**Background**

A maker of truck axles needs a single-row tapered roller bearing for wheel hubs. Two are mounted against each other in each hub, so each takes radial load and thrust in one direction. The hub supplies the grease, the seals and the nut that sets the end play. The outer ring is pressed into the hub and the inner unit goes on the shaft, often on different benches.

**Goals**

- A rated life (L10, ISO 281) of 100 million turns under 30 kN radial load with 15 kN thrust.
- Survive a 140 kN radial shock at standstill, judged by ISO 76.
- Run at up to 3,000 rpm, with up to 1 mrad of tilt between shaft and housing.
- The inner unit must stay whole when handled without the outer ring.
- Any outer ring must work with any inner unit.

**Constraints**

- Standard inch-series faces: bore 85.725 mm and outside diameter 136.525 mm, each +0.025/0; seated width, back face to back face, 30.163 mm, +0.203/0. The inner ring is 29.77 mm wide and the outer ring 22.225 mm.
- The shaft shoulder is 102 mm across, with a fillet of up to 3.5 mm. The housing shoulder is open to 118 mm, with a fillet of up to 3.3 mm.
- Inside the housing shoulder, 3 mm is free beyond the outer ring's back face.
- Working temperature is -30 to 120 °C, in grease.
- Volume is 200,000 bearings a year. This is a mid-priced product: cost per bearing matters, but not at the expense of life.
- Processes and suppliers are open.

---

**What the hub asks of the bearing**

The standard fixes the outer faces. Between bore and outside diameter there are 25.4 mm of radius for two rings and a row of rollers. Three cases size the inside: the rated duty of 30 kN radial with 15 kN thrust, the 140 kN shock, and 1 mrad of tilt, which loads one end of each roller.

The most heavily loaded roller takes about 5 × load / (number of rollers × cos of the contact angle). With 23 rollers at 16.5° that is 6.8 kN in running and 32 kN in the shock.

**How steep the outer raceway should be**

Thrust decides this. At a 12° half-angle, ISO 281 gives an equivalent load of 0.4 × 30 + 1.88 × 15 = 40 kN, and 100 million turns would need a rating of 160 kN. At 16.5° the thrust factor falls to 1.35, the equivalent load to 32.3 kN and the rating needed to 128 kN.

A 25° raceway would carry thrust more easily. Over the cup's width, though, it climbs 10.4 mm instead of 6.6 mm, and takes 3.8 mm of radial room from the small end of the rollers. I choose 16.5°.

**One apex for everything that rolls**

Both raceways and all the rollers are parts of cones that share one tip on the axis, 223 mm from the cone's back face. Surface speeds then match along the whole line of contact, and the rollers do not scrub. Each roller has a half-angle of 1.7°, so its axis lies at 14.8° and the cone's raceway at 13.1°.

**Filling the row**

The rollers are 21 mm long and taper from 13.3 to 12.0 mm in diameter. Rounded corners leave 18.5 mm of flank. With 23 rollers of 12.64 mm mean diameter, ISO 281 gives 1.1 × 85.5 × (18.5 cos 16.5°)^(7/9) × 23^(3/4) × 12.64^(29/27) = 141 kN.

- **Thicker rollers.** The cone is only 2.7 mm thick under the groove at its small rib. Rollers 1 mm thicker, with the cup unchanged, would leave 1.7 mm, less than two 1 mm hardened cases.
- **No cage.** 26 rollers would fit and add about 10 per cent to the rating. But neighbouring flanks would rub at about 17 m/s at 3,000 rpm, and nothing would hold the inner unit together.
- **24 rollers in a cage.** This adds 3 per cent, but cuts the narrowest cage bar from 3.3 to 2.6 mm. I keep the wider bar for punching.

**Where the endwise push goes**

The raceways differ by 3.4°, so each roller is squeezed toward its large end with 2 sin 1.7° = 6 per cent of its load: 0.4 kN in running and 1.9 kN in the shock. A rib on the cone takes it. A rib on the cup could do so too, but the cup would then no longer lift off freely, and a wheel could not pass through its raceway.

This is the one loaded sliding contact. The roller's end is a sphere of 200 mm radius, and the rib is a shallow cone dished 13.6°. They touch 200 × sin(14.8° - 13.6°) = 4.2 mm from the roller's axis, in the middle of a 2 mm band on the rib. An angle error of 0.1° moves the contact 0.35 mm, and 5 per cent on the sphere's radius moves it 0.2 mm, so its centre stays on the band.

**Keeping the inner unit whole**

The cage bars lie outside the rollers' centres, and each window is 1.2 to 1.5 mm narrower than its roller. Bevels of 25° on the bars stand 0.2 mm off the flank, so a roller can lift 0.2 / sin 25° = 0.5 mm. The cone's small rib stands 2.0 mm above the raceway line, so the cone cannot drop out.

That rib must still get in once. The cage is made with its small end spread, which lets the rollers' small ends swing out 1.7 mm while the cone passes. A die then closes it. This calls for soft steel, so the cage is 1.5 mm DC01 sheet. A moulded plastic cage could snap over, but would age at 120 °C. A machined brass one costs more at this volume.

**Steel and heat treatment**

In the shock, the contact on the cone reaches 190 × √(32,000 / 18.5 × 0.178) = 3,300 MPa for a straight flank, with the greatest shear about 0.26 mm deep. The rings are 16MnCr5, carburised 1 mm deep to 60 HRC. The core stays tough under press fits and shock, where a through-hardened ring would be more brittle. The rollers are 100Cr6, hardened through.

A straight flank would press hard at its ends under tilt. At 1 mrad the roller's end moves 10.5 mm × 0.001 = 0.01 mm, so the flank is ground to a logarithmic crown that drops 0.04 mm at the ends.

**Making 200,000 sets and 4.6 million rollers**

- **Rings.** Forged, turned from both ends, carburised, then ground, because quenching leaves rings oval. The raceways are honed. Grinding wheels need somewhere to run out, so the cone has a groove at the foot of each rib, cut while soft.
- **Rollers.** Cold-headed from wire, tumbled, hardened, ground and honed. The 1.2 mm corner radii let the die fill.
- **Cage.** Blanked, drawn to a dish, punched, tumbled and coined. It has one thickness and a 3 mm inside bend.

Nothing is bought finished.

**Fits and corners**

The back corners have radii of 4.5 mm on the cone and 4.3 mm on the cup, each 1 mm more than the largest fillet it meets.

For free exchange of cups, the errors of the running faces must fit in the seated-width band of ±0.10 mm. Each raceway at ±0.015 mm on diameter moves the width 0.025 mm, the rollers at ±0.005 mm move it 0.018 mm, and the rib 0.005 mm. Together that is about 0.075 mm. The rollers of one bearing are also sorted to 0.002 mm.

**Order of assembly**

1. Lay the spread cage small end down.
2. Put in 23 rollers of one size group from the inside.
3. Lower the cone, small end first.
4. Close the cage, then check the roller count and free turning.
5. Gauge the seated width with a cup, then oil and pack.

**Check against the brief**

- **Life:** met by calculation. (141 / 32.3)^(10/3) = 136 million turns.
- **Shock:** open. The static rating is 44 × (1 - 0.111) × 23 × 18.5 × 12.64 × cos 16.5° = 202 kN, 1.4 times the load. ISO 76 advises 3 times for roller bearings under shock, and less only where the load is known exactly. The axle maker must confirm that 140 kN is the true peak; a higher one needs a larger bearing.
- **Tilt:** to be tested. Peak contact pressure is estimated at 2,000 MPa at 30 kN with 1 mrad.
- **3,000 rpm:** to be tested, chiefly for heat at the large rib.
- **Inner unit stays whole:** met. With the cage shifted fully to one side and the rollers there lifted, about 2.0 - 0.5 - 0.5 = 1.0 mm of rib height remains.
- **Bore, outside diameter and ring widths:** met as specified: 85.725 and 136.525 mm, each +0.025/0, with rings 29.77 and 22.225 mm wide.
- **Seated width and exchange of rings:** met on paper, 30.19 to 30.34 mm. The conical faces must be proved against master gauges.
- **Shoulders and fillets:** met. The cone's back face is flat from 94.7 mm across, inside the 102 mm shoulder, and the cup's out to 127.9 mm, beyond the 118 mm opening. The cage is about 110 mm across there. Both corners exceed their fillets by 1 mm.
- **Room past the back face:** met. The cage stands 1.7 mm proud, and up to about 2.6 mm with its shake, the rollers' end play and the narrowest seated width.
- **-30 to 120 °C:** the all-steel construction suits it; to be tested with the hub's grease.
- **Cost:** not costed.

**Weak spots still open**

- The cone has less than 1 mm of soft core under the small rib's groove. Its hoop stress on the tightest shaft must be worked out before release; if that is too high, the case there must be shallower.
- The large rib depends on grease reaching it. The hub's grease fill has to be agreed with the axle maker and used in the 3,000 rpm test.

design.py (build123d, millimetres) builds the pieces and their assembly, and ends with product, the parts list, where each made piece names the folder of its shop programs. Its other words: bodies: what moves as one, the first standing still; joints: a tree, each at 0 in the pose drawn; after: joints that move first; loose: taken away before the rest moves; lifted: off the floor for this move; couples: gears, screws, belts and cables; order: each copy with the way it comes from, and how far; show: about six seconds of the product at work; set: formed after fitting; planet: wheels on a carrier; part_of: the larger machine; yearly: how many are made in a year; spec: the ratings, loads, sizes and flows of such a product; turn: leaves its place by turning; aside: pushed off its place meanwhile; tolerances: datums, sizes and fits that matter, by piece.

FILE: design.py
"""Single-row tapered roller bearing, inch series: cup, cone, rollers and cage."""
from math import cos, radians, sin, tan

from build123d import *


BORE = 85.725  # seat for a 3 3/8 in shaft
OUTSIDE = 136.525  # seat for a 5 3/8 in housing
SEAT_BAND = 0.025  # both seats may be this much over, and nothing under
WIDTH = 30.163 + 0.203 / 2  # seated, back face to back face: the middle of +0.203/0
CONE_W = 29.77
CUP_W = 22.225
SHAFT_FILLET = 3.5
HOUSING_FILLET = 3.3

# Corners of the rings; those at the back clear the largest fillets after grinding
CONE_CORNER, CUP_CORNER = SHAFT_FILLET + 1, HOUSING_FILLET + 1
FRONT_CORNER = 0.8
EDGE = 0.4

# Rolling geometry: both raceways and all rollers share one apex on the axis
APEX = 223  # above the cone's back face
CUP_ANGLE = 16.5
TAPER = 1.7  # half the roller's included angle
ROLLER_ANGLE = CUP_ANGLE - TAPER
CONE_ANGLE = CUP_ANGLE - 2 * TAPER

# Rollers
ROLLERS = 23
PITCH = 360 / ROLLERS
ROLLER_L = 21
ROLLER_CORNER = 1.2
LARGE_END = 223.5  # from the apex
SMALL_END = LARGE_END - ROLLER_L
CROWN, CROWN_SCALE = 0.04, 0.009  # drop at the ends and scale of the logarithmic profile ground on the flank, which is drawn straight
END_SPHERE = 200  # radius of the large end
RECESS_D, RECESS_DEPTH = 6, 0.6  # oil recess in the large end

# Cone
SMALL_RIB_D = 95.6
LARGE_RIB_D = 109
RIB_ANGLE = CONE_ANGLE + 0.5  # the roller's end bears on the middle of the rib's face
RIB_PLAY = 0.5  # small rib to rollers
RELIEF_W, RELIEF_DEPTH, RELIEF_R = 1.4, 0.3, 0.5  # at the foot of the small rib
UNDERCUT_W, UNDERCUT_H, UNDERCUT_R = 1.1, 1.4, 0.5  # at the foot of the large rib; both wheels run out in it
UNDERCUT_RAMP = RIB_ANGLE + 15

# Running faces, plus or minus: together they move the seated width by 0.075 at most, so any cup goes with any cone
TRACK_BAND, ROLLER_BAND, RIB_BAND = 0.015, 0.005, 0.025
ROLLER_GROUP = 0.002  # the rollers are gauged and sorted, and those of one bearing differ by no more

# Cage
SHEET = 1.5
CAGE_D = 124.6
CAGE_ANGLE = 15.5
CAGE_RIM, CAGE_FRONT = 4.5, 32  # above the cone's back face
CAGE_BEND = 3  # inside radius
FLANGE = 4.3
WINDOW_SMALL, WINDOW_LARGE = 10.8, 11.8
WINDOW_CORNER = 0.8
END_PLAY = 0.25
BAR_BEVEL = 25  # on the inner edges of the bars
BAR_PLAY = 0.2  # bevel to roller

HEADING = -127
STAND_OFF = 13.5
STAND_HEIGHT = 62.7


def ray(angle, along, off=0):
    """(r, z) on a line that leaves the apex at this angle to the axis, or so far outside it."""
    a = radians(angle)
    return along * sin(a) + off * cos(a), APEX - along * cos(a) + off * sin(a)


def on_rib(foot, r):
    """(r, z) on the face of the rib that rises from this foot."""
    return r, foot[1] + (r - foot[0]) * tan(radians(RIB_ANGLE))


def section(outline):
    """A sketch through corners (r, z, radius)."""
    with BuildSketch() as sketch:
        Polygon(*[(r, z) for r, z, _ in outline], align=None)
        for r, z, radius in outline:
            if radius:
                fillet(sketch.vertices().sort_by_distance((r, z, 0))[0], radius)
    return sketch.sketch


def cup_outline():
    mouth, throat = ((APEX - WIDTH + CUP_W - z) * tan(radians(CUP_ANGLE)) for z in (0, CUP_W))
    return [(mouth, 0, EDGE), (OUTSIDE / 2, 0, FRONT_CORNER), (OUTSIDE / 2, CUP_W, CUP_CORNER), (throat, CUP_W, EDGE)]


def make_cup():
    with BuildPart() as cup:
        with BuildSketch(Plane.XZ):
            add(section(cup_outline()))
        revolve(axis=Axis.Z)
    return cup.part


def cone_outline():
    small = SMALL_END - RIB_PLAY
    large_foot, small_foot = ray(CONE_ANGLE, LARGE_END), ray(CONE_ANGLE, small, -RELIEF_DEPTH)
    r, z = ray(CONE_ANGLE, LARGE_END - UNDERCUT_W)
    lip = on_rib(large_foot, large_foot[0] + UNDERCUT_H)
    return [
        (BORE / 2, 0, CONE_CORNER),  # back face
        (LARGE_RIB_D / 2, 0, EDGE),  # large rib
        (*on_rib(large_foot, LARGE_RIB_D / 2), EDGE),
        (*lip, 0),  # undercut
        (r, lip[1] - (lip[0] - r) * tan(radians(UNDERCUT_RAMP)), UNDERCUT_R),
        (r, z, 0),  # raceway
        (*ray(CONE_ANGLE, small + RELIEF_W), 0),
        (*ray(CONE_ANGLE, small + RELIEF_W - RELIEF_DEPTH, -RELIEF_DEPTH), RELIEF_R),  # relief
        (*small_foot, RELIEF_R),
        (*on_rib(small_foot, SMALL_RIB_D / 2), EDGE),  # small rib
        (SMALL_RIB_D / 2, CONE_W, EDGE),
        (BORE / 2, CONE_W, FRONT_CORNER),  # front face
    ]


def make_cone():
    with BuildPart() as cone:
        with BuildSketch(Plane.XZ):
            add(section(cone_outline()))
        revolve(axis=Axis.Z)
    return cone.part


def roller_radius(z):
    return (LARGE_END - z) * tan(radians(TAPER))


def make_roller():
    with BuildPart() as roller:
        Cone(roller_radius(0), roller_radius(ROLLER_L), ROLLER_L, align=(Align.CENTER, Align.CENTER, Align.MIN))
        with Locations((0, 0, END_SPHERE)):
            Sphere(END_SPHERE, mode=Mode.INTERSECT)
        fillet(roller.edges().filter_by(GeomType.CIRCLE).filter_by(lambda e: e.is_closed), ROLLER_CORNER)
        Cone(RECESS_D / 2, RECESS_D / 2 - RECESS_DEPTH, RECESS_DEPTH, align=(Align.CENTER, Align.CENTER, Align.MIN), mode=Mode.SUBTRACT)
    return roller.part


def cage_rim(spread):
    """spread: degrees by which the wall stands open about its rim until the cone is in. It keeps its length, and the cage lies on its flange."""
    return CAGE_FRONT - (CAGE_FRONT - CAGE_RIM) * cos(radians(CAGE_ANGLE - spread)) / cos(radians(CAGE_ANGLE))


def cage_outline(spread=0):
    a, rim = radians(CAGE_ANGLE - spread), cage_rim(spread)
    knee, wall = CAGE_D / 2 - (CAGE_FRONT - rim) * tan(a), SHEET / cos(a)
    return [
        (CAGE_D / 2 - wall, rim, 0),  # large ring
        (CAGE_D / 2, rim, 0),
        (knee, CAGE_FRONT, CAGE_BEND + SHEET),  # small ring
        (knee - FLANGE, CAGE_FRONT, 0),  # flange
        (knee - FLANGE, CAGE_FRONT - SHEET, 0),
        (knee - wall + SHEET * tan(a), CAGE_FRONT - SHEET, CAGE_BEND),
    ]


def window_outline():
    """Corners (across, along the roller, radius)."""
    low, high = -END_PLAY, ROLLER_L + END_PLAY
    corners = [(-WINDOW_LARGE / 2, low), (WINDOW_LARGE / 2, low), (WINDOW_SMALL / 2, high), (-WINDOW_SMALL / 2, high)]
    return [(*corner, WINDOW_CORNER) for corner in corners]


def window_tool():
    """The room that one window takes, about its roller's axis."""
    with BuildPart() as window:
        for z in (0, ROLLER_L):
            half = (roller_radius(z) + BAR_PLAY) / cos(radians(BAR_BEVEL))
            with BuildSketch(Plane.XY.offset(z)):
                Polygon((0, -half), (half / tan(radians(BAR_BEVEL)), 0), (0, half), align=None)
        loft()
        with BuildSketch(Plane.YZ):
            add(section(window_outline()))
        extrude(amount=roller_radius(0))
    return window.part


def pocket(spread=0):
    """The first roller's place on the cone."""
    opened = Pos(CAGE_D / 2, 0, cage_rim(spread)) * Rot(0, spread, 0) * Pos(-CAGE_D / 2, 0, -CAGE_RIM)
    return opened * Pos(0, 0, APEX) * Rot(0, -ROLLER_ANGLE, 0) * Pos(0, 0, -LARGE_END)


def make_cage():
    window = pocket() * window_tool()
    with BuildPart() as cage:
        with BuildSketch(Plane.XZ):
            add(section(cage_outline()))
        revolve(axis=Axis.Z)
        with PolarLocations(0, ROLLERS):
            add(window, mode=Mode.SUBTRACT)
    return cage.part


UP = Vector(0, 0, 1)
AXIS = Vector(cos(radians(HEADING)), sin(radians(HEADING)), 0)
STAND = Plane(AXIS * STAND_OFF + UP * STAND_HEIGHT, x_dir=UP, z_dir=AXIS).location
STATIONS = [STAND * Rot(0, 0, k * PITCH) for k in range(ROLLERS)]

if __name__ == "__main__":
    roller = make_roller()
    assembly = Compound(children=[
        Location() * make_cup(),  # Cup-1
        STAND * make_cone(),  # Cone-1
        STAND * make_cage(),  # Cage-1
        *[station * pocket() * roller for station in STATIONS],  # Roller
    ])

LIFT, SWING, REACH = 30, 270, 78
SEATED = CUP_W - WIDTH - (STAND_HEIGHT + STAND_OFF - 2 * REACH)
ROLLER_LIFT = 1.7  # at their small ends, for the small rib to pass
NAMES = [f"Roller-{k + 1}" for k in range(ROLLERS)]
OUTWARD = {name: Plane(station).x_dir for name, station in zip(NAMES, STATIONS)}
AXES = [Plane(station * pocket()) for station in STATIONS]
RING_STEEL = "case-hardening steel 16MnCr5"
CUP_TRACK, CONE_TRACK = (ray(angle, LARGE_END - ROLLER_L / 2) for angle in (CUP_ANGLE, CONE_ANGLE))  # gauged under the rollers' middle
RIB_TRACK = on_rib(ray(CONE_ANGLE, LARGE_END), LARGE_RIB_D / 2 - UNDERCUT_H)
TRACK = {"size": [-TRACK_BAND, TRACK_BAND], "runout": 0.015, "angle": 0.01, "roundness": 0.005, "ra": 0.125}

product = {
    "name": "Tapered roller bearing",
    "yearly": 200000,
    "part_of": "truck wheel hub",  # which gives the seals, the grease and the nut that sets the end play
    "pieces": {  # the bright pieces are ground and oiled, raceways and rollers honed
        "Cup": {"folder": "cup", "material": RING_STEEL, "finish": "polished steel"},
        "Cone": {"folder": "cone", "material": RING_STEEL, "finish": "polished steel"},
        "Cage": {"folder": "cage", "material": "steel DC01", "finish": "matt steel", "set": True},
        "Roller": {"folder": "roller", "material": "bearing steel 100Cr6", "finish": "polished steel"},
    },
    "bodies": {"cup": ["Cup-1"], "cone": ["Cone-1"], "cage": ["Cage-1"], **{f"roller {k + 1}": [name] for k, name in enumerate(NAMES)}},
    "joints": [
        {"name": "seat", "type": "turn-slide", "on": "cup", "moves": "cone", "at": AXIS * REACH + UP * (STAND_HEIGHT - REACH), "axis": UP,
         "about": UP.cross(AXIS), "range": {"slide": [0, SEATED], "turn": [0, SWING]}, "after": {"seat.slide": LIFT}, "loose": True},
        # Cage and rollers have no pins: the cage rides on the rollers with 0.5 of shake, and they run between its bars and the ribs
        {"name": "orbit", "type": "hinge", "on": "cone", "moves": "cage", "at": STAND.position, "axis": AXIS},
        *[{"name": f"roll {k + 1}", "type": "hinge", "on": "cage", "moves": f"roller {k + 1}", "at": axis.origin, "axis": axis.z_dir,
           "after": {"seat.slide": LIFT}, "lifted": True} for k, axis in enumerate(AXES)],
    ],
    # In use one ring turns without end and drives the rollers; with the cup standing, the cage goes at 0.444 of the cone's speed.
    "couples": [
        {"follows": "orbit", "drive": "roll 1", "ratio": sin(radians(TAPER)) / sin(radians(CONE_ANGLE)), "between": ["Cone-1", "Roller-1"], "friction": True, "planet": True},
        *[{"follows": f"roll {k + 1}", "drive": "roll 1", "ratio": 1, "between": [NAMES[k], "Cone-1"], "friction": True, "planet": True} for k in range(1, ROLLERS)],
    ],
    "order": [
        {"put": ["Cup-1"]},
        {"group": "cone assembly", "steps": [  # with rollers of one size group
            {"put": ["Cage-1"]},
            *[{"put": [name], "from": -out, "travel": 20} for name, out in OUTWARD.items()],
            # The rollers tilt outward about their large ends in the spread cage, which is then closed; the tilt is given as a shift
            {"put": ["Cone-1"], "from": -AXIS, "travel": 40, "aside": {name: axis.x_dir * ROLLER_LIFT for name, axis in zip(NAMES, AXES)}},
        ]},
        {"put": ["@cone assembly"], "from": UP, "travel": LIFT},
    ],
    "show": [
        {"move": {"seat.slide": LIFT}, "seconds": 0.7},
        {"move": {"roll 1": 1080}, "seconds": 2, "steady": True},
        {"move": {"seat.turn": SWING}, "seconds": 1.2},
        {"move": {"seat.slide": SEATED}, "seconds": 0.6},
        {"move": {"roll 1": 2160}, "seconds": 2, "steady": True},
    ],
    # ABMA class 4 on the seats and widths. The running faces are conical or spherical and gauged against masters; angles are plus or minus degrees
    "tolerances": {
        "Cup": {"datums": [[OUTSIDE / 2 - 2 * HOUSING_FILLET, 0, CUP_W], [OUTSIDE / 2, 0, CUP_W / 2]],
                "features": [{"at": [OUTSIDE / 2, 0, CUP_W / 2], "size": [0, SEAT_BAND], "ra": 0.8}, {"at": [OUTSIDE / 2 - 2 * FRONT_CORNER, 0, 0], "place": 0.05}],
                "running": {"raceway": {"at": [CUP_TRACK[0], 0, CUP_TRACK[1] + CUP_W - WIDTH], **TRACK}}},
        "Cone": {"datums": [[LARGE_RIB_D / 2 - SHAFT_FILLET, 0, 0], [BORE / 2, 0, CONE_W / 2]],
                 "features": [{"at": [BORE / 2, 0, CONE_W / 2], "size": [0, SEAT_BAND], "ra": 0.8}, {"at": [BORE / 2 + 2 * FRONT_CORNER, 0, CONE_W], "place": 0.05}],
                 "running": {"raceway": {"at": [CONE_TRACK[0], 0, CONE_TRACK[1]], **TRACK},
                             "large rib": {"at": [RIB_TRACK[0], 0, RIB_TRACK[1]], "place": RIB_BAND, "angle": 0.1, "runout": 0.005, "ra": 0.2}}},
        "Roller": {"running": {"flank": {"at": [roller_radius(ROLLER_L / 2), 0, ROLLER_L / 2], "size": [-ROLLER_BAND, ROLLER_BAND], "group": ROLLER_GROUP,
                                         "angle": 0.005, "roundness": 0.001, "ra": 0.1},
                               "large end": {"radius": [0.95 * END_SPHERE, 1.05 * END_SPHERE], "runout": 0.004, "ra": 0.1}}},
    },
    "spec": {"grams": 1500, "celsius": [-30, 120], "rpm": 3000},
}
